We need a waitress robot for a restaurant chain that will run the machines and pay for their repairs. It should look like a waitress in a pleated dress and hat, carry dishes from the kitchen to a table, wait until the tray is cleared or a button is pressed, then drive on round its loop. Plan on 100 a year. The restaurants lay 30 mm magnetic tape on the floor, with 125 kHz cards at the tables.

It carries 10 kg spread over a tray with at least 400 by 240 mm of flat floor, 0.95 to 1.2 m up. Keep it under 650 mm wide, 1.8 m tall and 60 kg empty, and let it turn on the spot in a 1 m aisle. It works at 0.2 to 0.6 m/s, 0.79 at most, for 8 hours on a charge. Floors are tile, often wet, or carpet, with door strips up to 4 mm and ramps up to 1 in 12. It must stop for people in its way. A 50 N shove at 1.2 m, from any side, must not topple it, loaded or empty. The stop button must halt it from 0.6 m/s within 0.25 m on the level, and it must then stand still on a ramp. One person must be able to push it aside when it is stopped or switched off.

The chain has one travelling technician with hand tools. Batteries, fuses and control electronics must come out in the restaurant, with the robot on its wheels. Mixing up two plugs must not destroy anything. Guests will spill on it and cleaners will mop round it.

The designer's answer:

**What the dining room loads it with**

I estimate 49 kg empty, so 59 kg laden, and size the drives for 65 kg. A ramp of 1 in 12 then pulls with 65 x 9.81 x 0.083 = 53 N. The shove is 50 x 1.2 = 60 N m at the floor. The payload sits 267 mm ahead of the arms and puts 98 x 0.267 = 26 N m into the shoulders.

**A base that stands firm inside a dress**

The hem may be 650 mm wide at most; I make it 590. Three wheels would be simplest and always touch the floor. But three wheels on a 213 mm radius leave a shortest tipping lever of at most half that, and 49 x 9.81 x 0.107 = 51 N m fails the shove. So four swivel castors stand on that radius, with two driven wheels on the middle axle. A castor sweeps 64 mm about its swivel, inside a 67 mm notch in the hem.

With the castors turned the worst way, the levers to front and rear are about 159 mm from the axle. Taking the centre of mass 10 mm behind the axle, its weight resists with about 72 N m, backward empty or forward laden, until it starts to tilt. A fixed castor outside each drive wheel, 2 mm clear of the floor, catches a sideways heel: 49 x 9.81 x 0.228 = 110 N m. The batteries lie low, 128 mm behind the axle, against the tray's pull.

**Keeping the drive tyres down**

Six wheels fixed to one plate would hang the drive wheels in the air at a ramp's foot. The castors touch 369 mm apart, so the middle axle must drop 369 / 4 / 12 = 7.7 mm there. Each gearmotor therefore sits on a swing bracket with 9.6 mm of travel each way. Its pivot lies 100 mm ahead of the axle and only 25 mm above the floor, so a tyre's load changes by just a quarter of its pull or drag.

The spring gives 2 N/mm x 25.5 mm = 51 N, or 51 x 172 / 100 = 88 N at the tyre. The drive unit's own weight brings that to about 117 N.

**Motors and brakes**

Each wheel has a 40 W, 24 V gearmotor, geared 25:1, with 2.25 N m rated and 4.2 N m for 2 s. On 100 mm wheels the pair pulls 90 N, and 168 N at the peak. At 120 rpm the speed is 0.63 m/s. Gears of 20:1 would reach 0.79 m/s but pull only 72 N, and a ramp on carpet takes about 89 N. The wheel sits straight on the gearhead's shaft, which saves a belt and two bearings. At the bump stop it carries 175 N against the shaft's 200 N. Peak pull there adds 84 N forward and a quarter of that downward, 213 N in all, so for up to 2 s the shaft is 7 % over its rating. The gearhead's maker must allow that, or a stronger gearhead must take its place; this is still open.

Spring-applied brakes of 0.1 N m work through the 25:1 gears: 2 x 0.1 x 25 / 0.05 = 100 N. That holds the ramp's 53 N and slows 65 kg at 1.54 m/s2.

**Steel inside, nylon outside**

The dress could carry the figure itself, but nylon swells with moisture. At 0.7 % a skirt a metre tall grows 7 mm, and the tray would move with it. So a steel column carries everything: four 20 x 1.5 square tubes between two plates, then a 30 x 2 spine up to the neck. The skirt hangs at the waist on foam pads, and its hem slides on six steel stays, free to grow.

The arms are 25 x 3 bent steel tube inside nylon shells. With the tray's own weight each takes about 16 N m, which is 16 MPa on a section modulus of 1,022 mm3. A cross pin in the shoulder block sets height and toe-in, and dog-point screws lock the tube. Slots in the stainless tray carrier take up the scatter of the bends. The tray is a loose ABS forming that lifts out for washing.

**Forming the pieces at 100 a year**

Skirt, bodice, arms and head are rotationally moulded PA6, 3 to 5 mm thick, then painted. Formed sheet halves would put a seam down the pleats, and injection tools of this size suit far larger numbers. Rotational moulding wants even walls and rounded edges, which a dress has anyway. Openings are routed or milled afterwards.

Chassis, decks and brackets are laser-cut sheet, bent where needed. Pins, pillars and the neck collar are turned; shoulder blocks and tray rails are milled. Hatch, visor and tray are thermoformed.

**Supply, stop and plugs**

Two bought 12 V, 22 Ah lead-acid batteries hold 528 Wh. Each has its own fuse and plug. The latching stop button opens two relays in series in the drives' supply and lets the brakes close, while the logic stays on. A release button frees the brakes while it is held, even with the robot switched off.

On the main board the 5 V, 12 V and 24 V sockets are of three different series, so no plug reaches a wrong supply. The two round plugs to column and skirt differ in size too.

Three ultrasonic sensors look out of the front pleats, 143 mm up. They see legs, but the tray reaches 130 mm further forward, so three more look out under it from 850 mm up. Each of these shares the wires of the one below it, and either can stop the robot. Tape sensor and card reader hang under the chassis, on aluminium that leaves the tape's field alone.

**Leads through a rigid figure**

Nothing above the base moves, so leads flex only at the suspension, where they have slack. One trunk climbs between the uprights to a small board behind the back screen. Head and tray plug in at the neck and at the hands.

**Building and repair**

Drives, castors and floor sensors go on with the chassis upside down. Decks, electronics and column follow. Then the skirt drops over the column, the batteries slide in from the back, and spine, bodice, arms, tray carrier and head follow. The tray goes on last.

The rear hatch opens 200 by 422 mm for batteries 181 mm wide. Batteries, fuses and the main board are reached there with the robot standing. For work on the drives, two plugs and four screws, also in the hatch, free the whole figure from the base.

**Check against the brief**

The model that follows still lacks the longer base with its castors and larger batteries, the brakes' hand release, the load cells and the seals. All of these, the choice of gearhead, and the sensors under the tray with their test hold up its release.

- Payload: met, at 16 MPa in the arm tubes and about three times that, 48 MPa, at the edge of a screw hole, where S235 yields at 235. Tray floor: met, 447 by 267 mm flat against 400 by 240, and 1,066 mm up, between 950 and 1,200.
- Size: met, 590 mm wide of 650 and about 1,600 tall of 1,800. Turning: met, the tray's corners sweep a 907 mm circle, which leaves 46 mm a side with the tape in the middle of the aisle.
- Mass: 49 kg is an estimate from similar robots, and the pieces as drawn add up to about 56 by rough densities. The larger batteries add about 2 x 6.2 x 6 / 22 = 3.4 kg, which leaves about half a kilogram for the longer base, so that must save its weight elsewhere; to be weighed.
- Speed: met, 0.63 m/s at most, against 0.79.
- Tape and cards: to be tested, with the tape sensor 25 mm and the 125 kHz reader 28 mm above the floor.
- 8 hours: missed once the batteries age, and to be tested with new ones. A mean of 60 W takes 480 of 528 Wh, so aged batteries will fall short. For use down to 80 % capacity I need 480 / 0.8 = 600 Wh, and about a tenth more because eight hours drain them faster than their rating assumes, so 28 Ah. Such batteries are too big for the present tray, and the longer base must make room for them.
- Ramp: met on dry tile, at 53 N plus about 13 N of rolling against the rated 90 N. To be tested on wet tile, where a grip of 0.3 gives only about 76 N. To be tested on carpet too: at 65 kg the climb takes 53 + 36 = 89 N, just within the rating. At 70 kg, the brief's 60 and 10, it takes 89 x 70 / 65 = 96 N, so whether the motors bear 7 % over their rating that long is to be tested. A sharp crest sets the robot on its side castors and makes it nod, so ramp tops should be rounded. Whether the chain can do that has to be asked.
- Door strips: missed from rest on wet tile, otherwise to be tested. I estimate 137 N for 4 mm from rest, within the peak but needing a dry floor. On wet tile 76 N of grip is too little: can the chain bevel its strips?
- Shove: met sideways, at 110 N m against 60. Missed to front and rear: 72 N m is enough on paper, but the sprung tyres let the robot rock about 3 degrees first. Laden, that takes some 25 mm off a lever of 125 mm and leaves 59 x 9.81 x 0.1 = 58 N m. Laden and facing down a ramp, it falls short. The castors must stand further to front and rear under a longer hem, to be worked out with ramp, braking and the drives' travel.
- Stopping: 0.12 m by calculation, on a dry grip of about 0.5. At a wet grip of 0.3 the tyres hold 65 N, which gives 0.18 m and still stands on the ramp; to be tested. At 70 kg it is 0.19 m, which leaves the relays and brakes only 0.06 / 0.6 = 0.1 s to close, so their delay has to be worked out. Going down the ramp at 0.6 m/s it would need about 0.25 m dry, and 65 x 0.36 / 2 / (65 - 53) = 0.98 m on a wet floor. So a card ahead of each ramp down, packed with the robot, makes the processor hold 0.2 m/s until the card at its foot. At 70 kg the ramp pulls with 57 N, and a wet stop then takes 70 x 0.04 / 2 / (65 - 57) = 0.18 m; to be tested too.
- Pushing aside: met with the release button held, an easy push of 14 to 36 N on the level and 53 N more up a ramp, but missed with dead batteries, since the brakes need current to open. They need a hand release too, reached from outside; its way there from the moving drives has to be worked out.
- People in the way: to be tested. The low sensors see legs. The high ones lean up 12 degrees with the skirt; with beams of 15 degrees to each side, their view passes under the tray and reaches its height about 120 mm ahead of it. With 0.1 s to react and 1 m/s2, the robot stops in 0.6 x 0.1 + 0.36 / 2 = 0.24 m. The three beams span more than the tray's width, but narrow toward their upper edge. At that distance ahead of the tray the middle one reaches 120 mm to each side at the height of the tray's underside, and the outer ones begin at 215 mm. That leaves two gaps of about 95 mm, and wider ones at the height of its rim, which an arm may slip through. Wider beams or more sensors must close them before that test.
- Cleared tray: missed for some dishes. One light beam crosses the middle, 30 mm above the tray's floor, and misses low dishes and those beside it. The return buttons are the sure signal. Load cells under the tray must replace the beam; their seats and wiring have to be worked out.
- Repair on its wheels: met for batteries, fuses and main board. The driver boards, converter, sound module and radio sit beside and beyond the switchgear, so taking them out through the hatch is to be tested.
- Mixed plugs: met on the main board and at the two round plugs to column and skirt; the worst swap on the main board opens a fuse. Some 12 V plugs there are still alike, and swapping them gives wrong signals. The driver and chest boards are to be tested.
- Spills and mopping: the skirt sheds spills and its hem clears the floor by 30 mm; to be tested, once seals are chosen for the hatch, the screen and the buttons, which the model doesn't show.

design.py (build123d, millimetres) builds the pieces and their assembly, and ends with product, the parts list, where each made piece names the folder of its shop programs. Its other words: bodies: what moves as one, the first standing still; joins: how the copies of a body hold; joints: a tree, each at 0 in the pose drawn; stops: copies that meet at the end of a range; rolls: how it runs on the floor; springs: their two ends; cables: drawn only; order: each copy with the way it comes from, and how far; show: about six seconds of the product at work; along: threaded on before the wire is fixed; carries: the load of its use; yearly: how many are made in a year; spec: the ratings, loads, sizes and flows of such a product; drives: what moves each axis; tools: tool points with their payload. Part 1 of 4:

FILE: design.py
"""Restaurant waitress robot: a rigid figure with one tray, on a two-wheeled base that follows a magnetic tape."""
import functools
from math import atan2, copysign, cos, degrees, exp, hypot, radians, sin, sqrt, tan

from build123d import *


# ---------------------------------------------------------------- the figure; it faces -y, and its left side is +x
HEM_Z, WAIST_Z, WAIST_Y, SKIRT_WALL, PLEATS = 30, 1020, 8, 5, 12
HEM_EDGE_R, WAIST_EDGE_R, INNER_EDGE_R = 9, 7, 4.5
HEM_MOUTH_R, HEM_NOTCH_R = 252, 67  # the hem turns in to this radius, and is notched in the lobes where the castors stand
# z, half width, half depth, y of the middle, depth of the pleats
SKIRT_ROWS = [(HEM_Z, 295, 295, 0, 23), (130, 267, 267, 0, 18), (220, 246, 246, 1, 15), (310, 228, 228, 3, 13), (400, 213, 212, 5, 12),
              (570, 185, 181, 10, 10), (745, 156, 148, 16, 8), (860, 140, 126, 17, 6), (910, 128, 112, 15, 4), (970, 106, 89, 11, 0),
              (WAIST_Z, 97, 78, WAIST_Y, 0)]
PLEAT_SHAPE = (0, 0.13, 0.56, 1, 0.56, 0.13)  # share of the depth, from one crest to the next
SONAR_Z, SONAR_FACE_D, SONAR_THREAD, SONAR_L, SONAR_ANGLES = 143, 24, 18, 22, (-30, 0, 30)
HIGH_SONAR_Z, HIGH_SONAR_XS = 850, (-71, 0, 71)  # on three crests, whose slope points them out under the tray and up ahead of it
# batteries, main board, switchgear, loom plugs and column screws are reached through the hatch
HATCH_Z, HATCH_SIZE, HATCH_T, HATCH_OPENING_SIZE, HATCH_SCREWS = 311, (236, 468, 30), 3, (200, 422, 12), (218, 290)
HATCH_WASHER = (4.3, 9, 1.5)  # rubber, which takes up the formed sheet's thickness and spares the paint
HATCH_HOLE_D = 6  # leaves the screws room as the nylon skirt swells
SOCKET_Z, SOCKET_THREAD, SOCKET_L = 577, 16, 18  # charge socket
SONAR_NUT_SET, SOCKET_NUT_SET = 6.3, 6.1  # the lock nuts' corners meet the hollow of the pleat at this depth
LOOM_SLOT, WAIST_SPACER_D = (80, 36), 12  # way for the cables through the waist; spacers keep the screws' load off the nylon
WAIST_PADS = (70, 68)  # the skirt hangs on foam pads, which press its top against the waist plate whatever its wall

BODICE_WALL, NECK_Y, NECK_Z, NECK_HOLE_D = 4, -25, 1314, 32
# z, half width, y of the front, y of the back, fullness of the front, fullness of the back
TORSO_ROWS = [(WAIST_Z, 96, -69, 84, 2.1, 2.1), (1060, 97, -72, 92, 2.2, 2.5), (1110, 108, -83, 101, 2.4, 3.0), (1160, 121, -97, 107, 2.6, 3.2),
              (1205, 126, -102, 108, 2.7, 3.2), (1245, 122, -97, 104, 2.7, 3.2), (1270, 113, -86, 88, 2.5, 2.9), (1287, 100, -77, 62, 2.3, 2.4),
              (1299, 80, -72, 44, 2.2, 2.1), (1308, 62, -69, 32, 2.2, 2), (NECK_Z, 51, -67, 26, 2.2, 2)]
BUST_Z, BUST_RISE, BUST_H, BUST_ANGLE, BUST_SPREAD = 1174, 39, 56, 32, 28  # the last two in degrees
BACK_Y = 86  # flat of the back
SLEEVE_X, SLEEVE_RIM_R, SLEEVE_BLEND = 144, 7, 7
SLEEVE_PROFILE = [(57, 1180), (60, 1209), (58, 1240), (50, 1269), (38, 1288), (21, 1301), (0, 1306)]  # radius, z
BADGE_X, BADGE_Z, BADGE_SIZE, BADGE_MAGNET, BADGE_BACK_T = 61, 1259, (90, 28, 5), (18, 6), 1
BADGE_DROP = 8  # the badge hangs low on its magnet, whose rim shows above it
SCREEN_Z, SCREEN_BEZEL, SCREEN_BODY, SCREEN_HOLES = 1200, (180, 114, 10), (152, 88, 18), (168, 76)  # 7 inch
BUTTON_Z, BUTTON_X, STOP_D, POWER_D, STOP_L, POWER_L = 1108, 30, 22, 19, 40, 32  # standard panel holes
RELEASE_Z = 1066  # a third button, of the power button's size, frees the brakes while it is held

ARM_X, ARM_Y, ELBOW_Z, ARM_R, ARM_WALL = 159, 15, 1032, 28, 3
ARM_TOE_IN, ARM_TOP, ARM_SOCKET_D, ARM_PLAY = 3, 159, 50, 1.2
# distance ahead of the elbow, half width, underside, top: forearm and hand
FOREARM_ROWS = [(-25, 13, -13, 13), (-20, 20, -20, 20), (-12, 25, -25, 25), (0, ARM_R, -ARM_R, ARM_R), (35, ARM_R, -ARM_R, ARM_R),
                (75, 27, -27, 27), (118, 24, -24, 24), (155, 21, -21, 21), (185, 27, -21, 20), (220, 37, -22, 19), (250, 37, -22, 18),
                (272, 30, -20, 16), (284, 20, -15, 12), (289, 11, -9, 7)]

HEAD_Z, HEAD_R, HEAD_WALL, HEAD_FLOOR_T = 1441, 110, 3.6, 4
HEAD_SEAM, HEAD_GAP = -26, 1  # from the head's centre
HEAD_FLOOR, HEAD_CROWN, HEAD_SCREW_R, HEAD_CABLE_D = -98, 100, 36, 16.2  # flats under scarf and hat
CHIN_PROFILE = [(104, -36), (91, -58), (76, -76), (50, HEAD_FLOOR)]  # radius, z: under the visor the ball tapers like an egg
CROWN_SCREWS = [(x, y) for y in (-35, -13) for x in (-15, 15)]
VISOR_T, VISOR_GLUE, VISOR_LAP = 1.5, 0.1, 7
VISOR_OUTLINE = [(55, -32), (92, -1), (67, 72), (40, 85)]  # x, z: ends of the chin line and of three arcs
EAR_D, EAR_T, EAR_SPIGOT_D, EAR_BACK, EAR_UP = 56, 7, 44, 3.5, 4  # the last two in degrees
SPEAKER_D, SPEAKER_T = 40, 14
EAR_HOLE_D, EAR_HOLE_RINGS = 3, [(0, 1), (6, 6), (12, 12)]  # radius and count
HAT_SEAT, HAT_R, HAT_TURN, HAT_TILT, BRIM_H, BRIM_TOP_R, BRIM_T = 80, 86, -12, 3, 62, 81, 12
CROWN_PROFILE = [(81, 4), (79, 22), (69, 44), (51, 63), (29, 76), (0, 81)]  # radius, height
BRIM_DIP = [(0, 17), (15, 30), (33, 45), (53, 57), (76, 64)]  # x, height of the brim's edge at the front
CORD_WAY = [(6, 17), (31, 32), (57, 41), (100, 43), (140, 43), (180, 43), (220, 43), (260, 43), (290, 42), (316, 37), (334, 26), (349, 16), (367, 8), (385, 4)]
CORD_D, PIN_Z, WELT_R, WELT_D = 2, 24, 83, 9  # the welt is the rolled lower edge of the brim
PIN_LEAVES = [(5, -11, 15), (9, -7, 35), (13, -3, 50), (14, 1, 80)]  # x, y and slope of each leaf of a wing
# z, x and y of the middle, half width, half depth
SCARF_ROWS = [(1288, 0, -37, 62, 65), (1300, 2, -35, 66, 67), (1315, 5, -32, 70, 68), (1330, 5, -30, 70, 66), (1345, 1, -30, 60, 63), (1358, -2, -31, 48, 55)]
SCARF_FOLD_Z, SCARF_FOLD_DEPTH = 1343, 0.06  # the crease under its turned-over top edge at the front, as a share of the radius
SCARF_EDGE = [(-85, 1304), (-52, 1300), (-24, 1290), (0, 1295), (28, 1304), (56, 1310), (72, 1319), (90, 1330)]  # x, z of its lower edge

TRAY_W, TRAY_L, TRAY_Y, BAND_Z, BAND_H, BAND_T, BAND_R = 470, 290, -252, 1057, 28, 2, 22
BAND_GAP, CARRIER_T, TRAY_FOOT, TRAY_FOOT_PITCH = 1.2, 2, (12, 4), (170, 115)  # the band is drawn tight round the carrier, and its gap welded
TRAY_H, TRAY_T, TRAY_INSET, TRAY_DRAFT, TRAY_EDGE_R = 30, 2.5, 4, 3, 6
BLOCK_SIZE, BLOCK_Z, BLOCK_LID_T = (82, 75, 12), 1064.5, 2
BLOCK_POCKET, BLOCK_SCREW_X, BLOCK_SCREW_Z, BEAM_Z, RETURN_Z, RETURN_D, BLOCK_CABLE = (54, 70, 9), 34, 1072, 1096, 1041, 12, (-19, -24)
LEAFLET_W, LEAFLET_PITCH = 96, 106

# ---------------------------------------------------------------- the frame inside the figure
UPRIGHT, UPRIGHT_PITCH = (20, 1.5), (64, 56)  # square tube and wall
PLATE_T, THICK_PLATE_T, FOOT_SIZE, FOOT_HOLES, WAIST_CABLE_Y = 4, 6, (146, 116), (124, 94), 20
COLUMN_HEAD_SIZE, WAIST_PLATE_SIZE, WAIST_HOLES = (146, 112, 35), (166, 112, 50), (120, 72)  # four M6 on a circle of 140
SPINE, NECK_CAP_SIZE, NECK_SCREW_X = (30, 2), (76, 44), 30
SHOULDER_Z, SHOULDER_H, SHOULDER_BAR_W, SHOULDER_BAR_T = 1218, 50, 160, 8
SHOULDER_SCREWS = [(46, -13), (46, 13), (66, 0)]  # x, and height from the middle
SHOULDER_DOWELS, SPRING_PIN_D, DOWEL_L = [(68, -16), (68, 16)], 5, 20  # spring pins ISO 8752
SHOULDER_ROOT, SHOULDER_T, SHOULDER_WALL, CLAMP_ANGLE, CLAMP_PITCH = 34, 14, 10, 30, 24
# A cross pin in each arm tube seats in a slot of its shoulder block, which sets height and toe-in; the tube's other end stops on a step in the rail.
# At each end two set screws clamp the tube, and their dog points enter holes in its wall, so that it can neither slide nor turn.
TUBE_D, TUBE_WALL, ARM_TUBE_WALL, TUBE_BEND_R, TUBE_REACH = 25, 2, 3, 50, 295
ARM_PIN_L, ARM_PIN_SLOT, SEAT_CHAMFER = 36, (42, 5.1), 0.8
DOG_POINT, DOG_HOLE_D = (4, 3), 4.2  # of a set screw ISO 4028 M6
RAIL_W, RAIL_H, TUBE_SEAT_D = 30, 40, 25.25
RAIL_FROM, RAIL_TO, RAIL_BORE_TO, RAIL_SCREWS, RAIL_TUBE_SCREWS, RAIL_CABLE = 210, 330, 318, (222, 288), (244, 268), 307  # ahead of the elbow
CARRIER_SLOT = (12, 7)  # takes up the scatter of the bent tubes
COLLAR_D, COLLAR_FLANGE_D, COLLAR_H, COLLAR_SCREW_Z = 40, 86, 24, 10  # its set screws' points enter holes in the neck tube
# Head and tray plug in at the neck and at each hand; every lead of the figure ends on the chest board, behind the screen
LEAD_THREAD, LEAD_BELOW, LEAD_FLANGE, LEAD_NOSE, LEAD_PLUG = 16, 8, (20, 2), (11, 6), (15, 34)
CHEST_BOARD = (64, 50)
CHEST_PLUGS = {"head": (0, 17), "stop": (-17, 17), "release": (17, 17), "left tray": (-19, 6), "screen": (0, 6), "right tray": (19, 6),
               "24 V trunk": (-21, -6), "sound trunk": (0, -5), "power": (21, -6), "signal trunk": (0, -17)}
EYE_BOARD, EYE_HOLES, EYE_Z, EYE_BRACKET_Y, EYE_BRACKET_W, EYE_PLUG = (140, 52), (72, 42), 14, -50, 86, (56, -14)

# ---------------------------------------------------------------- the base
CHASSIS_D, CHASSIS_Z, CHASSIS_T, CHASSIS_EAR = 480, 100, 6, 62
CHASSIS_TOP = CHASSIS_Z + CHASSIS_T
DRIVE_SLOT = [(107, 38), (168, 54), (196, 36)]  # x and y at which its steps end, from the middle out
CHASSIS_WINDOWS = [(0, -100, 70, 84), (0, 128, 140, 124), (105, -80, 66, 30), (68, -127, 40, 40), (0, -198, 100, 30)]  # x (on both sides), y, width, length
TRACK, WHEEL_D, WHEEL_W, TYRE_T = 360, 100, 25, 8
AXLE_Z = WHEEL_D / 2
# Standard 80 mm gearhead (4GN): shaft 10 x 32 with a key 4 x 4 x 25. The wheel sits on that shaft, which bears 200 N; it carries 117 N, and 175 N at the bump stop
GEARHEAD_X, GEARHEAD, GEARHEAD_L, GEARHEAD_OFFSET, GEARHEAD_PCD, GEARHEAD_BOSS = 155, 80, 42, 15, 94, 34
SHAFT_D, SHAFT_L, KEY_W, KEY_L, KEY_SEAT, KEYWAY = 10, 32, 4, 25, 2.5, 1.8  # the last two: depth in the shaft and in the hub, DIN 6885
MOTOR_D, MOTOR_L, BRAKE_D, BRAKE_L, ENCODER_D, ENCODER_L = 62, 72, 56, 24, 44, 12
RIM_T, HUB_WEB, HUB_D, HUB_FROM, HUB_SCREW = 4, 6, 26, 4, 9  # the last two from the gearhead's face
# The swing bracket's pivot lies low and far ahead, so that a tyre's load changes by only a quarter of its pull or drag
SWING_T, PIVOT_Y, PIVOT_Z, SWING_ANGLE, SWING_EAR, SWING_WEB, SEAT_W = 5, -100, 25, 5.5, 12, 20, 36
PIVOT_D, PIVOT_BLOCK, BUSH, PIVOT_PLAY, PIVOT_SCREW_PITCH, PIVOT_THREAD_L = 10, (45, 25), (12, 12, 18, 1), 0.5, 28, 17
# The spring (2 N/mm, 52 N fitted) and the drive unit's weight put 117 N on each tyre; 72 N are left at the foot of a ramp of 1 in 12
SPRING_X, SPRING_Y, SPRING_D, SPRING_WIRE, SPRING_COILS, SPRING_FITTED, SPRING_FREE = 183, 72, 22, 2, 10, 48, 73.5
BUFFER, SPRING_CAP, SHOULDER_BOLT_L = (18, 7), (26, 3, 16, 30.8), 80  # diameters and heights
SPRING_Z = CHASSIS_Z - SPRING_CAP[1] - SPRING_FITTED
# Four swivel castors with rubber tyres stand as far out as they can turn, each in a lobe of the hem. A fixed castor outside each drive wheel runs just clear of the floor,
# and takes a push from the side within one degree of heel; where it rides over a strip or a crest, the tyre beside it keeps its load
CASTER_R, CASTER_ANGLE, CASTER_D, CASTER_W, CASTER_TRAIL, CASTER_PLATE, CASTER_HOLES = 213, 30, 75, 25, 25, (60, 2.5), 46
SIDE_CASTER_X, SIDE_CASTER_GAP = 228, 2
BATTERY, BATTERY_Y, BATTERY_PITCH, BATTERY_PLAY, TERMINAL = (181, 77, 167), 127.5, 77.5, 1.5, (75, -26, 8)
BATTERY_FUSE, BATTERY_FUSE_Y, BATTERY_PLUG = (16, 34, 12), 5, (93, 158)  # each battery gets its fuse and its plug on the bench
SHEET_T, BATTERY_LIP, BATTERY_STOP_W, BATTERY_TAB = 2, (100, 22), 60, (108, -52)
STOP_FLANGE, STOP_FLANGE_Z, STOP_SLOT = 15, (25, 196), (BATTERY_STOP_W + 3, 3)  # the batteries' front stop is a channel, and its top stands in a slot of the middle deck
STRAP_W, STRAP_T, STRAP_SCREW_Y, STRAP_END, PAD_W, PAD_FREE, PAD_FITTED = 25, 3, 92, 102, 25, 6, 4
PILLAR_AF, PILLAR_PITCH, LOWER_PILLAR_L, UPPER_PILLAR_L, PILLAR_THREAD_L = 16, (224, 236), 200, 120, 20
DECK_D, DECK_BACK, DECK_T, TOP_DECK_RIM, TOP_DECK_T, TOP_DECK_WINDOW_D, TOP_DECK_BAYS = 400, 178, 3, 14, 4, 64, [(146, 0), (-146, 0), (0, -138)]
DECK_Z = CHASSIS_TOP + LOWER_PILLAR_L
DECK_TOP = DECK_Z + DECK_T
TOP_DECK_Z = DECK_TOP + UPPER_PILLAR_L
FOOT_Z = TOP_DECK_Z + TOP_DECK_T
# The hem's mouth slides on six upright stays: they centre it and take its knocks, and the skirt may be 10 longer or shorter
STAY_ANGLES, STAY_W, STAY_T, STAY_PLAY, STAY_FOOT_Z, STAY_SCREW_R, STAY_SCREW_PITCH = (0, 54, 126, 180, 234, 306), 32, 4, 1, 18, 232, 16
# round plugs: panel thread, ring, the ring's thread, length under and over the panel
LOOM_SIZE, BATTERY_PLUG_SIZE = (28, 34, 26, 14, 41), (20, 26, 18, 10, 36)
LOOM_THREAD, LOOM_D, _, LOOM_BELOW, LOOM_ABOVE = LOOM_SIZE
SKIRT_PLUG_SIZE = (24, 30, 22, LOOM_BELOW, LOOM_ABOVE)  # a size smaller than the column's, so that the two can't be swapped
LOOM_PLUGS = {"column": (-36, 104), "skirt": (36, 104)}  # on the top deck, just inside the hatch
GUIDE_Y, GUIDE_Z, GUIDE_SIZE, READER_Y, READER_SIZE, SENSOR_SCREW_X = -120, 25, (100, 24, 23), -74, (70, 44, 20), 25
SENSOR_BRACKET_Y, SENSOR_BRACKET_L, SENSOR_BRACKET_HOLES = -90, 88, [(x, y) for x in (-53, 53) for y in (-95, -60)]
GUIDE_HOLE = (0, -166)
BOARD_T, STANDOFF_L, BOARD_RIM = 1.6, 10, 5
MAIN_BOARD, MAIN_AT, DRIVER_BOARD, DRIVER_AT = (140, 90), (0, 125), (72, 60), (144, 20)
# sockets: x, y, angle, poles
MAIN_PLUGS = {"screen": (14, 38, 0, 4), "eyes": (-14, 38, 0, 3), "stop": (29, 38, 0, 2), "relays": (-31.5, 38, 0, 6),
              "tray": (44, 38, 0, 4), "supply": (63, 24, 90, 2),
              "left encoder": (63, 9, 90, 4), "right encoder": (-63, 9, 90, 4), "left driver": (63, -7, 90, 5), "right driver": (-63, -7, 90, 5),
              "sound": (63, -23, 90, 3), "radio": (-63, -23, 90, 4), "reader": (-63, 24, 90, 3),
              "right sonar": (-44, -38, 0, 3), "front sonar": (-14, -38, 0, 3), "guide": (14, -38, 0, 4), "watch": (29.5, -37, 0, 4), "left sonar": (44, -38, 0, 3)}
DRIVER_PLUGS = {"supply": (-29, 6, -90, 3), "motor": (0, -22, 0, 2), "brake": (-29, -11, -90, 2), "signal": (0, 25, 0, 5)}
CONVERTER, CONVERTER_AT, MODULE, SOUND_AT, RADIO_AT, MODULE_EAR = (74, 44, 24), (0, -120), (46, 40, 18), (135, -58), (-135, -58), 7
RAIL_Y, DIN_RAIL_L, DIN_SCREW_X = 18, 208, 97  # TS 35 x 7.5, EN 60715
# on the rail: x, width, length, height
DIN_UNITS = {"breaker": (-82, 18, 80, 68), "plus": (-62, 20, 56, 40), "first relay": (-43, 16, 76, 60), "resistor": (-28, 12, 76, 50), "second relay": (-13, 16, 76, 60),
             "brake relay": (4, 16, 76, 60), "fuse": (22, 18, 78, 62), "charge fuse": (41, 18, 78, 62), "diode": (60, 18, 70, 50), "minus": (80, 20, 56, 40)}
RELAYS = ("first relay", "second relay", "brake relay")
DECK_WAYS = {"middle": (0, -64), "battery": (-66, -72), "front": (0, -174)}
GROMMET_D, SMALL_GROMMET_D = 32, 16

UP, DOWN = (Align.CENTER, Align.CENTER, Align.MIN), (Align.CENTER, Align.CENTER, Align.MAX)
SIDES = (1, -1)
CLEAR = {3: 3.4, 4: 4.5, 5: 5.5, 6: 6.6, 8: 9}  # clearance holes
PITCH = {3: 0.5, 4: 0.7, 5: 0.8, 6: 1, 8: 1.25}
CLINCH = {4: (5.4, 7.9, 2), 6: (8.7, 11, 4)}  # hole, body, height
STANDOFF_D = 4.2


# ================================================================ helpers
def corners(width, depth, x=0, y=0):
    return [(x + i * width / 2, y + j * depth / 2) for j in (-1, 1) for i in (-1, 1)]


def polar(radius, angle):
    return radius * cos(radians(angle)), radius * sin(radians(angle))


def at(x, y, z, way=(0, 0, 1), across=None):
    """A place whose z axis points that way."""
    return Location(Plane((x, y, z), x_dir=across, z_dir=way))


def turned(*profile):
    """A solid of revolution about z from its corners: diameter, z."""
    with BuildPart() as part:
        with BuildSketch(Plane.XZ):
            Polygon(*[(d / 2, z) for d, z in profile], align=None)
        revolve(axis=Axis.Z)
    return part.part


def sleeve(bore, outside, length, edge=0):
    """A plain ring on z = 0, with its outer edges chamfered."""
    rim = [(outside - 2 * edge, 0), (outside, edge), (outside, length - edge), (outside - 2 * edge, length)] if edge else [(outside, 0), (outside, length)]
    return turned((bore, 0), *rim, (bore, length))


def tapped_hole(d, depth):
    """A blind tapped hole down from z = 0; it is drilled four pitches deeper than its thread."""
    core, drilled = round(d - PITCH[d] + 0.01, 1), depth + 4 * PITCH[d]
    return turned((0, 0), (0, -drilled - 0.3 * core), (core, -drilled), (core, -depth), (d, -depth), (d, 0))


def folded(way, thickness, width, plane=Plane.XZ):
    """Sheet folded along the corners of its middle line, with inside radii of one thickness."""
    with BuildPart() as part:
        with BuildSketch(plane):
            with BuildLine():
                FilletPolyline(*way, radius=1.5 * thickness)
            trace(line_width=thickness)
        extrude(amount=width / 2, both=True, dir=plane.z_dir)
    return part.part


def eased(rows, count):
    """So many rows at even steps, on curves that pass through the given ones and never overshoot them."""
    steps = [hypot(b[0] - a[0], b[1] - a[1]) for a, b in zip(rows, rows[1:])]
    rates = [[(v - u) / h for u, v in zip(a, b)] for a, b, h in zip(rows, rows[1:], steps)]
    slopes = [rates[0], *([2 * p * q / (p + q) if p * q > 0 else 0 for p, q in zip(a, b)] for a, b in zip(rates, rates[1:])), rates[-1]]
    out = []
    for i in range(count):
        s, k = i * sum(steps) / (count - 1), 0
        while k < len(steps) - 1 and s > steps[k]:
            s, k = s - steps[k], k + 1
        t, h = s / steps[k], steps[k]
        out.append([(1 + 2 * t) * (1 - t) ** 2 * a + t * (1 - t) ** 2 * h * p + t * t * (3 - 2 * t) * b + t * t * (t - 1) * h * q
                    for a, b, p, q in zip(rows[k], rows[k + 1], slopes[k], slopes[k + 1])])
    return out


def inset(rings, wall):
    """Level rings of points, moved one wall inward along the normal of their surface. The end rings stay level, one wall inside the ends."""
    if not wall:
        return rings
    out = []
    for k, ring in enumerate(rings):
        below, above, moved = rings[max(k - 1, 0)], rings[min(k + 1, len(rings) - 1)], []
        for i, point in enumerate(ring):
            rise = above[i] - below[i]
            inner = point - (ring[(i + 1) % len(ring)] - ring[i - 1]).cross(rise).normalized() * wall
            if k in (0, len(rings) - 1):
                inner += rise * ((point.Z + (-wall if k else wall) - inner.Z) / rise.Z)
            moved.append(inner)
        out.append(moved)
    first, last = out[0][0].Z + abs(wall) / 2, out[-1][0].Z - abs(wall) / 2
    return [out[0], *(ring for ring in out[1:-1] if all(first < p.Z < last for p in ring)), out[-1]]


def lofted(rings):
    """A smooth solid through closed rings of points."""
    return Solid.make_loft([Wire([Edge.make_spline(ring, periodic=True, parameters=list(range(len(ring) + 1)))]) for ring in rings])


def oval(z, half, front, back, front_fullness=2, back_fullness=2, count=24):
    """A ring of points that starts at the back. Fullness 2 is an ellipse; more swells it toward a rectangle."""
    ring = []
    for k in range(count):
        across, along = -sin(radians(360 * k / count)), cos(radians(360 * k / count))
        depth, n = (back, back_fullness) if along > 0 else (-front, front_fullness)
        reach = (abs(across) ** n + abs(along) ** n) ** (-1 / n)
        ring.append(Vector(half * reach * across, depth * reach * along, z))
    return ring


def spot_on(body, start, way):
    """The place where a ray from outside first meets a body; its z axis is the normal there and its x axis is level."""
    point, normal = min(body.find_intersection_points(Axis(start, way)), key=lambda hit: (hit[0] - Vector(start)).length)
    return at(*point, normal, Vector(0, 0, 1).cross(normal))


# ================================================================ skirt
def skirt_ring(z, half_x, half_y, y, depth):
    count = PLEATS * len(PLEAT_SHAPE)
    spokes = [(radians(360 * k / count), depth * PLEAT_SHAPE[k % len(PLEAT_SHAPE)]) for k in range(count)]
    return [Vector(-(half_x - fold) * sin(a), y + (half_y - fold) * cos(a), z) for a, fold in spokes]


@functools.cache
def skirt_body(wall=0):
    """The skirt as a solid with rounded hem and top, or the room one wall inside it."""
    with BuildPart() as part:
        add(lofted(inset([skirt_ring(*row) for row in eased(SKIRT_ROWS, 21)], wall)))
        fillet(part.faces().sort_by(Axis.Z)[0].edges(), INNER_EDGE_R if wall > 0 else HEM_EDGE_R - wall)
        fillet(part.faces().sort_by(Axis.Z)[-1].edges(), INNER_EDGE_R if wall > 0 else WAIST_EDGE_R - wall)
    return part.part


@functools.cache
def skirt_spot(angle, z, wall=0):
    """A place on the crest of a pleat, so many degrees from the front toward the left."""
    x, y = polar(400, angle - 90)
    crest, across = Plane(spot_on(skirt_body(wall), (x, y, z), (-x, -y, 0))), Vector(-y, x).normalized()
    return at(*crest.origin, crest.z_dir - across * crest.z_dir.dot(across), across)


@functools.cache
def hatch_screw_spots(wall=0):
    if wall:
        return [spot * Pos(0, 0, -wall) for spot in hatch_screw_spots()]
    return [spot_on(skirt_body(), (x, 400, z), (0, -1, 0)) for x, z in corners(*HATCH_SCREWS, y=HATCH_Z)]


@functools.cache
def sonar_spots():
    """Three low in the front pleats, then three that look out under the tray."""
    return [skirt_spot(a, SONAR_Z) for a in SONAR_ANGLES] + [spot_on(skirt_body(), (x, -400, HIGH_SONAR_Z), (0, 1, 0)) for x in HIGH_SONAR_XS]


def nut_depth(place, flats):
    """How far under a place on the skirt a lock nut's corners meet the hollow of the pleat."""
    way = tuple(-Plane(place).z_dir)
    ends = [tuple((place * Pos(side * flats / sqrt(3), 0, 0)).position) for side in SIDES]
    return max((spot_on(skirt_body(SKIRT_WALL), end, way).position - Vector(end)).length for end in ends)


HATCH_OPENING = Plane((0, 130, HATCH_Z), x_dir=(-1, 0, 0), z_dir=(0, 1, 0))


CASTER_ANGLES = {"front left": CASTER_ANGLE, "front right": -CASTER_ANGLE, "rear left": 180 - CASTER_ANGLE, "rear right": 180 + CASTER_ANGLE}
CASTERS = {name: polar(CASTER_R, a - 90) for name, a in CASTER_ANGLES.items()}
HEM_NOTCHES = [*CASTERS.values(), *((side * CASTER_R, 0) for side in SIDES)]


def hem_mouth():
    with BuildSketch(Plane.XY.offset(HEM_Z)) as sketch:
        Circle(HEM_MOUTH_R)
        with Locations(*HEM_NOTCHES):
            Circle(HEM_NOTCH_R)
    return sketch.sketch.wire()


def make_skirt():
    mouth = hem_mouth()
    faces = [Face.extrude(edge, (0, 0, SKIRT_WALL)) for edge in mouth.edges()]
    for wall in (0, SKIRT_WALL):  # outer and inner skin meet at the mouth in the hem
        floor, *rest = skirt_body(wall).faces().sort_by(Axis.Z)
        faces += [Face(floor.outer_wire(), [Pos(0, 0, wall) * mouth]), *rest]
    holes = [place * Cylinder(SONAR_THREAD / 2, 24) for place in sonar_spots()]
    holes += [skirt_spot(180, SOCKET_Z) * Cylinder(SOCKET_THREAD / 2, 24)]
    holes += [spot * Cylinder(2.5, 16) for spot in hatch_screw_spots()]  # for M4 inserts
    holes += [Pos(x, y, WAIST_Z) * Cylinder(WAIST_SPACER_D / 2 + 0.5, 16) for x, y in corners(*WAIST_HOLES, y=WAIST_Y)]
    with BuildPart() as part:
        add(Solid(Shell(faces)))
        add(holes, mode=Mode.SUBTRACT)
        with BuildSketch(HATCH_OPENING):
            RectangleRounded(*HATCH_OPENING_SIZE)
        extrude(amount=170, mode=Mode.SUBTRACT)
        with BuildSketch(Plane.XY.offset(WAIST_Z)):
            SlotOverall(*LOOM_SLOT, rotation=90)
        extrude(amount=8, both=True, mode=Mode.SUBTRACT)
    return part.part


def make_hatch():
    """Follows the pleats. Its origin lies on the skirt, under its middle."""
    here = skirt_spot(180, HATCH_Z).inverse()
    inner, outer, holes = here * skirt_body(), here * skirt_body(-HATCH_T), [here * spot * Cylinder(HATCH_HOLE_D / 2, 16) for spot in hatch_screw_spots()]
    with BuildPart() as part:
        with BuildSketch():
            RectangleRounded(*HATCH_SIZE)
        extrude(amount=55, both=True)
        add(outer, mode=Mode.INTERSECT)
        add([inner, *holes], mode=Mode.SUBTRACT)
    return part.part


# ================================================================ bodice and arms
def torso_ring(z, *row):
    ring = []
    for point in oval(z, *row, 48):
        angle = degrees(atan2(point.X, -point.Y))
        bust = sum(BUST_RISE * exp(-((angle - side * BUST_ANGLE) / BUST_SPREAD) ** 2 - ((z - BUST_Z) / BUST_H) ** 2) for side in SIDES)
        ring.append(point + Vector(*polar(bust, angle - 90)))
    return ring


def sleeve_body(wall):
    (rim_r, rim_z), top = SLEEVE_PROFILE[0], SLEEVE_PROFILE[-1][1]
    profile = [(r * (1 - wall / rim_r), rim_z + wall + (z - rim_z) * (1 - 2 * wall / (top - rim_z))) for r, z in SLEEVE_PROFILE]
    with BuildPart() as part:
        with BuildSketch(Plane.XZ):
            with BuildLine():
                Spline(*profile, tangents=((0.15, 1), (-1, 0)))
                Polyline(profile[-1], (0, profile[0][1]), profile[0])
            make_face()
        revolve(axis=Axis.Z)
        fillet(part.edges().filter_by(GeomType.CIRCLE).sort_by(Axis.Z)[0], SLEEVE_RIM_R - wall)
    return part.part


@functools.cache
def bodice_body(wall=0):
    """Torso and puffed sleeves as one solid, or the room inside them."""
    puff = sleeve_body(wall)
    with BuildPart() as part:
        add(lofted(inset([torso_ring(*row) for row in eased(TORSO_ROWS, 27)], wall)))
        add([Pos(side * SLEEVE_X, 0) * Rot(0, 0, 90 - side * 90) * puff for side in SIDES])
        creases = [e for e in part.edges().filter_by(GeomType.BSPLINE) if abs(e.center().X) > SLEEVE_X / 2 and e.center().Z > SLEEVE_PROFILE[0][1] - 1]
        fillet(creases, SLEEVE_BLEND + wall)
        split(bisect_by=Plane.XZ.offset(wall - BACK_Y), keep=Keep.TOP)
    return part.part


def on_back(x, z):
    return at(x, BACK_Y, z, (0, 1, 0), (-1, 0, 0))


@functools.cache
def badge_spot():
    """The back of the badge's magnet, which is glued half-way into the wall."""
    return spot_on(bodice_body(), (BADGE_X, -300, BADGE_Z), (0, 1, 0)) * Pos(0, 0, -BADGE_MAGNET[1] / 2)


SCREEN_OPENING, WAIST_OPENING = (SCREEN_BODY[0] + 2, SCREEN_BODY[1] + 2, 5), (WAIST_PLATE_SIZE[0] + 1, WAIST_PLATE_SIZE[1] + 1, WAIST_PLATE_SIZE[2] + 0.5)
BUTTON_HOLES = [(BUTTON_X, BUTTON_Z, STOP_D + 0.3), (-BUTTON_X, BUTTON_Z, POWER_D + 0.3), (0, RELEASE_Z, POWER_D + 0.3)]
NECK_HOLES = [(0, NECK_HOLE_D), (NECK_SCREW_X, CLEAR[5]), (-NECK_SCREW_X, CLEAR[5])]
SLEEVE_RIM_Z, MAGNET_SEAT_D = SLEEVE_PROFILE[0][1], BADGE_MAGNET[0] + 0.1


def make_bodice():
    outer, room = bodice_body(), bodice_body(BODICE_WALL)
    holes = [on_back(x, z) * Cylinder(d / 2, 12) for x, z, d in BUTTON_HOLES]
    holes += [on_back(x, z) * Cylinder(2, 12) for x, z in corners(*SCREEN_HOLES, y=SCREEN_Z)]  # for M3 inserts
    holes += [Pos(side * ARM_X, ARM_Y, SLEEVE_RIM_Z + 2) * Cylinder(ARM_SOCKET_D / 2, 14) for side in SIDES]
    holes += [Pos(x, NECK_Y, NECK_Z) * Cylinder(d / 2, 12) for x, d in NECK_HOLES]
    holes += [badge_spot() * Cylinder(MAGNET_SEAT_D / 2, 12)]
    with BuildPart() as part:
        add(outer)
        add(room, mode=Mode.SUBTRACT)
        add(holes, mode=Mode.SUBTRACT)
        with BuildSketch(Plane(on_back(0, SCREEN_Z))):
            RectangleRounded(*SCREEN_OPENING)
        with BuildSketch(Plane.XY.offset(WAIST_Z)):  # the waist plate is its pilot
            with Locations((0, WAIST_Y)):
                RectangleRounded(*WAIST_OPENING)
        extrude(amount=6, both=True, mode=Mode.SUBTRACT)
    return part.part


MITRE = Plane((0, 0, 0), z_dir=(0, 1, 1))  # upper arm and forearm meet at the elbow, behind the tray


def upper_arm_body(wall=0):
    """About the elbow's centre: a ball, a plain round arm and a spigot that enters the sleeve."""
    r, spigot, top = ARM_R - wall, ARM_SOCKET_D / 2 - ARM_PLAY - wall, ARM_TOP - wall
    with BuildPart() as part:
        with BuildSketch(Plane.XZ):
            with BuildLine():
                RadiusArc((0, -r), (r, 0), -r)
                Line((r, 0), (r, ARM_TOP - 48))
                Spline((r, ARM_TOP - 48), (spigot, ARM_TOP - 11), tangents=((0, 1), (0, 1)))
                FilletPolyline((spigot, ARM_TOP - 11), (spigot, top), (0, top), radius=6 - wall)
                Line((0, top), (0, -r))
            make_face()
        revolve(axis=Axis.Z)
    return part.part


def make_upper_arm():
    outer, room = upper_arm_body(), upper_arm_body(ARM_WALL)
    with BuildPart() as part:
        add(outer)
        add(room, mode=Mode.SUBTRACT)
        split(bisect_by=MITRE, keep=Keep.TOP)
        with Locations((0, 0, ARM_TOP)):
            Hole(TUBE_D / 2 + 0.5, 8)
    return part.part


@functools.cache
def forearm_body(wall=0):
    """Forearm and open hand, from the elbow's centre toward -y."""
    return Rot(90, 0, 0) * lofted(inset([oval(*row) for row in eased(FOREARM_ROWS, 40)], wall))


PALM_Z, PALM_SLOT = BAND_Z - RAIL_H - ELBOW_Z, (RAIL_W + 0.2, 120, 4)


def make_forearm():
    with BuildPart() as part:
        add(forearm_body())
        add(forearm_body(ARM_WALL), mode=Mode.SUBTRACT)
        split(bisect_by=MITRE, keep=Keep.BOTTOM)
        with BuildSketch(Plane.XY.offset(PALM_Z)):  # the tray rail lies in the palm
            with Locations((0, PALM_SLOT[2] - RAIL_FROM)):
                RectangleRounded(*PALM_SLOT, align=(Align.CENTER, Align.MAX))
        extrude(amount=RAIL_H, mode=Mode.SUBTRACT)
    return part.part


# ================================================================ head, about its centre
EAR_SEAT = sqrt(HEAD_R ** 2 - (EAR_D / 2) ** 2)
EAR_WAYS = [Vector(side, tan(radians(EAR_BACK)), tan(radians(EAR_UP))).normalized() for side in SIDES]
EAR_SPOTS = [at(*way * EAR_SEAT, way) for way in EAR_WAYS]


def head_body(wall=0):
    ball, top = HEAD_R - wall, HEAD_CROWN - wall
    chin = [Vector(r, z) * (ball / HEAD_R) for r, z in CHIN_PROFILE]
    chin[0], chin[-1] = chin[0].normalized() * ball, Vector(CHIN_PROFILE[-1][0] - wall / 4, HEAD_FLOOR + wall * HEAD_FLOOR_T / HEAD_WALL)
    with BuildPart() as part:
        with BuildSketch(Plane.YZ):
            with BuildLine():
                arc = RadiusArc((sqrt(ball ** 2 - top ** 2), top), chin[0], ball)
                Spline(*chin, tangents=(arc % 1, (-1, -0.7)))
                Polyline(chin[-1], (0, chin[-1].Y), (0, top), arc @ 0)
            make_face()
        revolve(axis=Axis.Z)
        for spot in EAR_SPOTS:
            split(bisect_by=Plane(spot).offset(-wall), keep=Keep.BOTTOM)
    return part.part


def visor_outline(lap=0):
    with BuildSketch() as sketch:
        with BuildLine():
            edge = Line((0, VISOR_OUTLINE[0][1]), VISOR_OUTLINE[0])
            for end in VISOR_OUTLINE[1:]:
                edge = TangentArc(edge @ 1, end, tangent=edge % 1)
            Line(edge @ 1, (0, VISOR_OUTLINE[-1][1]))
            mirror(about=Plane.YZ)
        make_face()
        if lap:
            offset(amount=-lap)
    return sketch.sketch


FLOOR_HOLES = [(0, 0, HEAD_CABLE_D), *((0, side * HEAD_SCREW_R, 5) for side in SIDES), *((side * HEAD_SCREW_R, 0, CLEAR[4]) for side in SIDES)]


def head_shell():
    """The whole head, before it is parted at the seam."""
    outer, room = head_body(), head_body(HEAD_WALL)
    with BuildPart() as part:
        add(outer)
        add(room, mode=Mode.SUBTRACT)
        with Locations(Plane.XY.offset(HEAD_CROWN)), Locations(*CROWN_SCREWS):
            Hole(2.5, 6)  # for M4 inserts
        with Locations(Plane.XY.offset(HEAD_FLOOR + 2)):
            for x, y, d in FLOOR_HOLES:
                with Locations((x, y)):
                    Cylinder(d / 2, 8, mode=Mode.SUBTRACT)
    return part.part


def make_head_back():
    shell = head_shell()
    with BuildPart() as part:
        add(shell)
        split(bisect_by=Plane.XZ.offset(-HEAD_SEAM - HEAD_GAP / 2), keep=Keep.BOTTOM)
        with Locations(*EAR_SPOTS):
            Hole(EAR_SPIGOT_D / 2, 8)
    return part.part


def make_head_front():
    shell, window = head_shell(), Plane.XZ * visor_outline(VISOR_LAP)
    with BuildPart() as part:
        add(shell)
        split(bisect_by=Plane.XZ.offset(-HEAD_SEAM + HEAD_GAP / 2), keep=Keep.TOP)
        extrude(window, amount=HEAD_R + 5, dir=(0, -1, 0), mode=Mode.SUBTRACT)
    return part.part


def make_visor():
    outline = Plane.XZ * visor_outline()
    with BuildPart() as part:
        extrude(outline, amount=HEAD_R + 5, dir=(0, -1, 0))
        Sphere(HEAD_R + VISOR_GLUE + VISOR_T, mode=Mode.INTERSECT)
        Sphere(HEAD_R + VISOR_GLUE, mode=Mode.SUBTRACT)
    return part.part


EAR_RIM, EAR_SPIGOT_L, EAR_RECESS = 2, 4, 1
EAR_HOLES = [polar(r, 360 * k / count) for r, count in EAR_HOLE_RINGS for k in range(count)]


def make_ear_disc():
    with BuildPart() as part:
        with BuildSketch(Plane.XZ):
            with BuildLine():
                spigot, seat = EAR_SPIGOT_D / 2 - 0.1, SPEAKER_D / 2 + 0.1
                Polyline((0, EAR_T), (0, EAR_RECESS), (seat, EAR_RECESS), (seat, -EAR_SPIGOT_L), (spigot, -EAR_SPIGOT_L), (spigot, 0), (EAR_D / 2, 0), (EAR_D / 2, EAR_RIM))
                TangentArc((0, EAR_T), (EAR_D / 2, EAR_RIM), tangent=(1, 0))
            make_face()
        revolve(axis=Axis.Z)
        with Locations(*EAR_HOLES):
            Cylinder(EAR_HOLE_D / 2, 20, mode=Mode.SUBTRACT)
    return part.part


def brim_radius(z):
    return HAT_R + (BRIM_TOP_R - HAT_R) * z / BRIM_H


def cord_radius(z):
    """The cord lies on the brim, and its end runs over the welt."""
    lift = CORD_D / 2 - 0.2
    return max(brim_radius(z) + lift, WELT_R + sqrt(max((WELT_D / 2 + lift) ** 2 - (z - WELT_D / 2) ** 2, 0)))


def make_hat():
    """A felt stewardess hat: a domed crown, and a turned-up brim that dips at the front."""
    seat = sqrt(HEAD_R ** 2 - HAT_SEAT ** 2)
    with BuildPart() as part:
        with BuildSketch(Plane.XZ):
            Polygon((seat, 0), (HAT_R, 0), (BRIM_TOP_R, BRIM_H), (BRIM_TOP_R - BRIM_T, BRIM_H), align=None)
        revolve(axis=Axis.Z)
        with BuildSketch(Plane.XZ):
            with BuildLine():
                Spline(*BRIM_DIP)
                Line(BRIM_DIP[-1], (0, BRIM_DIP[-1][1]))
                mirror(about=Plane.YZ)
            make_face()
        extrude(amount=HAT_R + 5, mode=Mode.SUBTRACT)
        fillet([e for e in part.edges() if abs(hypot((e @ 0.5).X, (e @ 0.5).Y) - brim_radius((e @ 0.5).Z)) < 0.1 and abs((e % 0.5).Z) < 0.9], 3.5)
        with BuildSketch(Plane.XZ):
            with BuildLine():
                lining = [(r * 0.95, z * 0.96) for r, z in CROWN_PROFILE]
                Spline(*CROWN_PROFILE, tangents=((0, 1), (-1, 0)))
                Spline(*lining, tangents=((0, 1), (-1, 0)))
                Line(CROWN_PROFILE[0], lining[0])
                Line(CROWN_PROFILE[-1], lining[-1])
            make_face()
        revolve(axis=Axis.Z)
        with Locations((0, 0, WELT_D / 2 - 0.2)):
            Torus(WELT_R, WELT_D / 2)
    return part.part


def make_hat_cord():
    with BuildPart() as part:
        with BuildLine():
            way = Spline(*[(*polar(cord_radius(z), a - 90), z) for a, z in eased(CORD_WAY, 60)])
        with BuildSketch(Plane(way @ 0, z_dir=way % 0)):
            Circle(CORD_D / 2)
        sweep(path=way)
    return part.part


def make_hat_pin():
    """A winged badge on a stud."""
    with BuildPart() as part:
        with BuildSketch():
            with Locations((0, 3)):
                Ellipse(9, 11)
            for side in SIDES:
                Polygon(*[(0, -14), (side * 6, -14), (side * 17, -2), (side * 15, 3), (side * 8, -4), (0, -6)][::side], align=None)
        extrude(amount=2)
        with BuildSketch(Plane.XY.offset(2)):
            with Locations((0, 3)):
                Ellipse(7, 9)
                Rectangle(2, 20, mode=Mode.SUBTRACT)
                Rectangle(20, 2, mode=Mode.SUBTRACT)
        extrude(amount=-1, mode=Mode.SUBTRACT)
        with BuildSketch(Plane.XY.offset(0.5)):
            for side in SIDES:
                for x, y, slope in PIN_LEAVES:
                    with Locations((side * x, y)):
                        Ellipse(4, 1.6, rotation=side * slope)
            with Locations((0, -2)):
                Circle(4)
                Circle(2.2, mode=Mode.SUBTRACT)
        extrude(amount=2.5)
        with Locations((0, -8)):
            Cylinder(2, CORD_D, align=DOWN)
    return part.part

def make_scarf():
    """Wound round the neck, with a corner on the chest and an end on each shoulder."""
    rings, (jaw, chin) = [], CHIN_PROFILE[-2:]
    for z, x, y, half, depth in eased(SCARF_ROWS, 25):
        crease = SCARF_FOLD_DEPTH * exp(-((z - SCARF_FOLD_Z) / 2.5) ** 2)
        folds = [1 - crease * sin(radians(5 * k)) ** 4 + 0.025 * sin(radians(60 * k + 5 * z)) for k in range(36)]
        rings.append([Vector(x + p.X * f, y + p.Y * f, z) for p, f in zip(oval(z, half, -depth, depth, count=36), folds)])
    with BuildPart() as part:
        add(lofted(rings))
        with BuildSketch(Plane.XZ):
            with BuildLine():
                Spline(*SCARF_EDGE)
                Polyline(SCARF_EDGE[-1], (SCARF_EDGE[-1][0], 1270), (SCARF_EDGE[0][0], 1270), SCARF_EDGE[0])
            make_face()
        extrude(amount=130, both=True, mode=Mode.SUBTRACT)
        left_end = [((60, -6, 1333), (1, 0.3, 0.3), 6, 9), ((79, 4, 1330), (1, 0.4, -0.5), 9, 12), ((92, 12, 1313), (0.4, 0.2, -1), 13, 9), ((96, 16, 1290), (0, 0, -1), 13, 5)]
        right_end = [((-54, -36, 1314), (-1, 0, -0.2), 8, 18), ((-74, -36, 1301), (-1, 0, -0.5), 10, 20), ((-87, -42, 1287), (-1, -0.2, -1), 7, 12), ((-93, -47, 1279), (-1, -0.3, -1), 3, 4)]
        for end in (left_end, right_end):  # middle, heading, half thickness, half width
            for middle, heading, thick, wide in end:
                with BuildSketch(Plane(middle, x_dir=Vector(0, 1, 0).cross(Vector(heading)), z_dir=heading)):
                    Ellipse(thick, wide)
            loft()
        with Locations((0, NECK_Y, HEAD_Z + HEAD_FLOOR)):
            Cone(chin[0], jaw[0], jaw[1] - chin[1], align=UP, mode=Mode.SUBTRACT)
            Cylinder(COLLAR_FLANGE_D / 2 + 2, 400, mode=Mode.SUBTRACT)
        add(bodice_body(), mode=Mode.SUBTRACT)
    return part.part.solids().sort_by(SortBy.VOLUME)[-1]


def make_badge_case():
    with BuildPart() as part:
        Box(*BADGE_SIZE, align=UP)
        fillet(part.edges().filter_by(Axis.Z), 1.5)
        with Locations((0, 0, BADGE_SIZE[2])):
            Box(BADGE_SIZE[0] - 7, BADGE_SIZE[1] - 7, 1.5, align=DOWN, mode=Mode.SUBTRACT)
    return part.part


def make_badge_back():
    with BuildPart() as part:
        Box(BADGE_SIZE[0] - 20, BADGE_SIZE[1] - 2, BADGE_BACK_T, align=UP)
    return part.part


def make_badge_lens():
    with BuildPart() as part:
        Box(BADGE_SIZE[0] - 7, BADGE_SIZE[1] - 7, 1, align=UP)
    return part.part


# ================================================================ tray
def make_tray_band():
    with BuildPart() as part:
        with BuildSketch():
            RectangleRounded(TRAY_W, TRAY_L, BAND_R)
            RectangleRounded(TRAY_W - 2 * BAND_T, TRAY_L - 2 * BAND_T, BAND_R - BAND_T, mode=Mode.SUBTRACT)
            with Locations((0, TRAY_L / 2)):
                Rectangle(BAND_GAP, 3 * BAND_T, mode=Mode.SUBTRACT)
        extrude(amount=BAND_H)
        with BuildSketch(Plane.YZ):
            with Locations(*[(side * BLOCK_SCREW_X, BLOCK_SCREW_Z - BAND_Z) for side in SIDES]):
                Circle(CLEAR[3] / 2)
        extrude(amount=TRAY_W, both=True, mode=Mode.SUBTRACT)
    return part.part


ARMS = [Pos(side * ARM_X, ARM_Y, ELBOW_Z) * Rot(0, 0, -side * ARM_TOE_IN) for side in SIDES]
CARRIER_SCREWS = [(p.X, p.Y - TRAY_Y) for arm in ARMS for s in RAIL_SCREWS for p in [(arm * Pos(0, -s)).position]]
TRAY_FEET = [(i * TRAY_FOOT_PITCH[0], j * TRAY_FOOT_PITCH[1]) for j in (-1, 0, 1) for i in (-1, 0, 1)]


def make_carrier():
    with BuildPart() as part:
        with BuildSketch():
            RectangleRounded(TRAY_W - 2 * BAND_T, TRAY_L - 2 * BAND_T, BAND_R - BAND_T)
            with GridLocations(116, 0, 2, 1):
                RectangleRounded(92, 196, 15, mode=Mode.SUBTRACT)
            with Locations(*CARRIER_SCREWS):
                SlotOverall(*CARRIER_SLOT, mode=Mode.SUBTRACT)
        extrude(amount=CARRIER_T)
    return part.part


def tray_body(wall=0, height=TRAY_H):
    flare = TRAY_H * tan(radians(TRAY_DRAFT))
    less = TRAY_INSET + flare + wall * (1 - tan(radians(TRAY_DRAFT)))
    with BuildPart() as part:
        with BuildSketch(Plane.XY.offset(wall)):
            RectangleRounded(TRAY_W - 2 * less, TRAY_L - 2 * less, BAND_R - less)
        extrude(amount=height - wall, taper=-TRAY_DRAFT)
        fillet(part.faces().sort_by(Axis.Z)[0].edges(), TRAY_EDGE_R - wall)
    return part.part


def make_tray():
    outer, room = tray_body(), tray_body(TRAY_T)
    with BuildPart() as part:
        add(outer)
        add(room, mode=Mode.SUBTRACT)
    return part.part


def make_end_block():
    """Housing of the light beam and the return button. Its open side lies on z = 0."""
    with BuildPart() as part:
        with BuildSketch():
            RectangleRounded(*BLOCK_SIZE[:2], 2)
        extrude(amount=BLOCK_SIZE[2])
        with BuildSketch():
            RectangleRounded(*BLOCK_POCKET[:2], 4.5)
        extrude(amount=BLOCK_POCKET[2], mode=Mode.SUBTRACT)
        with Locations((0, RETURN_Z - BLOCK_Z)):
            Cylinder(RETURN_D / 2 + 0.1, BLOCK_SIZE[2], align=UP, mode=Mode.SUBTRACT)
        with Locations(*[(side * BLOCK_SCREW_X, BLOCK_SCREW_Z - BLOCK_Z) for side in SIDES]):
            Cylinder(2, 8, align=UP, mode=Mode.SUBTRACT)  # for M3 inserts
    return part.part


def make_block_lid():
    with BuildPart() as part:
        with BuildSketch():
            RectangleRounded(*BLOCK_SIZE[:2], 2)
            with Locations(*[(side * BLOCK_SCREW_X, BLOCK_SCREW_Z - BLOCK_Z) for side in SIDES]):
                Circle(CLEAR[3] / 2, mode=Mode.SUBTRACT)
            with Locations((0, BEAM_Z - BLOCK_Z)):
                Circle(1.5, mode=Mode.SUBTRACT)
            with Locations(*[(side * BLOCK_CABLE[0], BLOCK_CABLE[1]) for side in SIDES]):
                Circle(3, mode=Mode.SUBTRACT)
        extrude(amount=BLOCK_LID_T)
    return part.part


def make_leaflets():
    """A pile of folded leaflets, two bundles of it shingled on the rest."""
    with BuildPart() as part:
        with BuildSketch(Plane.YZ):
            Rectangle(256, 5, align=(Align.CENTER, Align.MIN))
            for y, slope in ((-127, 9), (-22, 7)):
                with Locations((y, 3)):
                    Rectangle(150, 11, rotation=slope, align=Align.MIN)
        extrude(amount=LEAFLET_W / 2, both=True)
    return part.part


# ================================================================ column, spine and arm frame
def plate(outline, thickness, *holes):
    """A flat plate on z = 0. Each set of holes is a diameter and its places."""
    with BuildPart() as part:
        with BuildSketch():
            add(outline)
            for d, places in holes:
                with Locations(*places):
                    Circle(d / 2, mode=Mode.SUBTRACT)
        extrude(amount=thickness)
    return part.part


def square_tube(size, wall, length):
    with BuildPart() as part:
        with BuildSketch():
            RectangleRounded(size, size, 2 * wall)
            RectangleRounded(size - 2 * wall, size - 2 * wall, wall, mode=Mode.SUBTRACT)
        extrude(amount=length)
    return part.part


WAIST_SPACER_L = SKIRT_WALL + PAD_FITTED
COLUMN_HEAD_Z = WAIST_Z - WAIST_SPACER_L - THICK_PLATE_T
NECK_CAP_Z, SPINE_Z = NECK_Z - BODICE_WALL - THICK_PLATE_T, WAIST_Z + THICK_PLATE_T
UPRIGHT_L, SPINE_L, NECK_TUBE_L = COLUMN_HEAD_Z - FOOT_Z - PLATE_T, NECK_CAP_Z - SPINE_Z, HEAD_Z + HEAD_FLOOR - NECK_CAP_Z - THICK_PLATE_T
TUBE_BORE, ARM_TUBE_BORE = TUBE_D - 2 * TUBE_WALL, TUBE_D - 2 * ARM_TUBE_WALL


def make_column_foot():
    return plate(RectangleRounded(*FOOT_SIZE, 10), PLATE_T, (CLEAR[6], corners(*FOOT_HOLES)), (LOOM_D + 6, [(0, 0)]), (5, corners(*UPRIGHT_PITCH)))


def make_upright():
    return square_tube(*UPRIGHT, UPRIGHT_L)


def make_column_head():
    return plate(RectangleRounded(*COLUMN_HEAD_SIZE) - Pos(0, -WAIST_Y) * SlotOverall(*LOOM_SLOT, rotation=90), THICK_PLATE_T, (6, corners(*WAIST_HOLES)))


def make_waist_spacer():
    return sleeve(CLEAR[6], WAIST_SPACER_D, WAIST_SPACER_L)


def make_waist_plate():
    return plate(RectangleRounded(*WAIST_PLATE_SIZE), THICK_PLATE_T, (CLEAR[6], corners(*WAIST_HOLES)), (TUBE_BORE, [(0, NECK_Y - WAIST_Y)]), (GROMMET_D, [(0, WAIST_CABLE_Y - WAIST_Y)]))


def make_spine():
    return square_tube(*SPINE, SPINE_L)


def make_neck_cap():
    return plate(SlotOverall(*NECK_CAP_SIZE), THICK_PLATE_T, (TUBE_BORE, [(0, 0)]), (5, [(side * NECK_SCREW_X, 0) for side in SIDES]))


COLLAR_SPOTS = [at(0, 0, COLLAR_SCREW_Z, polar(1, a)) for a in (45, 135)]
NECK_TUBE_SPOTS = [Pos(0, 0, NECK_TUBE_L - COLLAR_H) * spot for spot in COLLAR_SPOTS]


def make_neck_tube():
    tube = sleeve(TUBE_BORE, TUBE_D, NECK_TUBE_L)
    with BuildPart() as part:
        add(tube)
        with Locations(*NECK_TUBE_SPOTS):
            Cylinder(DOG_HOLE_D / 2, TUBE_D, align=UP, mode=Mode.SUBTRACT)
    return part.part


def board_holes(size, x=0, y=0):
    """A hole in each corner, and on a long board one in the middle of each long side."""
    width, depth = size[0] - 2 * BOARD_RIM, size[1] - 2 * BOARD_RIM
    return corners(width, depth, x, y) + [(x, y + side * depth / 2) for side in SIDES if width > 100]


BAR_SCREWS, BAR_DOWELS = ([(side * x, z) for side in SIDES for x, z in places] for places in (SHOULDER_SCREWS, SHOULDER_DOWELS))


def make_shoulder_bar():
    return plate(RectangleRounded(SHOULDER_BAR_W, SHOULDER_H, 5), SHOULDER_BAR_T, (8, BAR_SCREWS), (SPRING_PIN_D, BAR_DOWELS), (3, board_holes(CHEST_BOARD)))


SHOULDER_FACE = NECK_Y + SPINE[0] / 2 + SHOULDER_BAR_T - ARM_Y  # from the arm's axis
CLAMP_WAY = Vector(*polar(1, 180 - CLAMP_ANGLE))  # the clamp screws point at the screen's opening
CLAMP_SPOTS = [at(0, 0, side * CLAMP_PITCH / 2, CLAMP_WAY) for side in SIDES]


def shoulder_outline():
    eye, back, root = -SHOULDER_FACE, SHOULDER_FACE + SHOULDER_T, SHOULDER_ROOT - ARM_X
    across = Vector(*polar(1, 90 - CLAMP_ANGLE))
    corner = CLAMP_WAY * (TUBE_D / 2 + SHOULDER_WALL) + across * eye
    notch = corner - across * ((corner.Y - back) / across.Y)
    with BuildSketch() as sketch:
        with BuildLine():
            Polyline(across * eye, corner, notch, (root, back), (root, -eye), (0, -eye))
            TangentArc((0, -eye), across * eye, tangent=(1, 0))
        make_face()
        fillet(sketch.vertices().sort_by_distance(notch)[0], 11)
        fillet(sketch.vertices().sort_by_distance(corner)[0], 4)
        fillet(sketch.vertices().group_by(Axis.X)[0], 2)
    return sketch.sketch


def pin_slot():
    return SlotOverall(*ARM_PIN_SLOT, rotation=-ARM_TOE_IN)


def make_shoulder_block():
    """About the arm tube's axis; turned over, it serves the other side, so both ends have the lead-in and the pin's slot."""
    outline, slot = shoulder_outline(), pin_slot()
    with BuildPart() as part:
        extrude(outline, amount=SHOULDER_H / 2, both=True)
        with Locations(*[at(0, 0, side * SHOULDER_H / 2, (0, 0, side)) for side in SIDES]):
            CounterSinkHole(TUBE_SEAT_D / 2, TUBE_SEAT_D / 2 + SEAT_CHAMFER, SHOULDER_H, counter_sink_angle=90)
        for side in SIDES:
            extrude(Pos(0, 0, side * SHOULDER_H / 2) * slot, amount=SPRING_PIN_D, both=True, mode=Mode.SUBTRACT)
        with Locations(*CLAMP_SPOTS):
            Cylinder(3, 30, align=UP, mode=Mode.SUBTRACT)
        for d, places in ((CLEAR[8], SHOULDER_SCREWS), (SPRING_PIN_D, SHOULDER_DOWELS)):
            with Locations(*[at(x - ARM_X, SHOULDER_FACE, z, (0, 1, 0)) for x, z in places]):
                Cylinder(d / 2, SHOULDER_T, align=UP, mode=Mode.SUBTRACT)
    return part.part


TUBE_RISE = SHOULDER_Z + SHOULDER_H / 2 - ELBOW_Z
ARM_PIN_SPOT = at(0, 0, TUBE_RISE - SHOULDER_H + SPRING_PIN_D / 2, (1, 0, 0))
# the tube is drilled for either shoulder, and for the rail
TUBE_SCREW_SPOTS = [*(at(0, 0, SHOULDER_Z - ELBOW_Z + way * CLAMP_PITCH / 2, polar(1, 90 + side * (90 - CLAMP_ANGLE + ARM_TOE_IN))) for side in SIDES for way in SIDES),
                    *(Pos(0, -s) for s in RAIL_TUBE_SCREWS)]


def make_arm_tube():
    with BuildPart() as part:
        with BuildLine() as way:
            FilletPolyline((0, 0, TUBE_RISE), (0, 0, 0), (0, -TUBE_REACH, 0), radius=TUBE_BEND_R)
        with BuildSketch(Plane.XY.offset(TUBE_RISE)):
            Circle(TUBE_D / 2)
            Circle(ARM_TUBE_BORE / 2, mode=Mode.SUBTRACT)
        sweep(path=way.wire())
        with Locations(*TUBE_SCREW_SPOTS):
            Cylinder(DOG_HOLE_D / 2, TUBE_D, align=UP, mode=Mode.SUBTRACT)
        with Locations(ARM_PIN_SPOT):
            Cylinder(SPRING_PIN_D / 2, ARM_PIN_L, mode=Mode.SUBTRACT)
    return part.part


RAIL_TOP = BAND_Z - ELBOW_Z
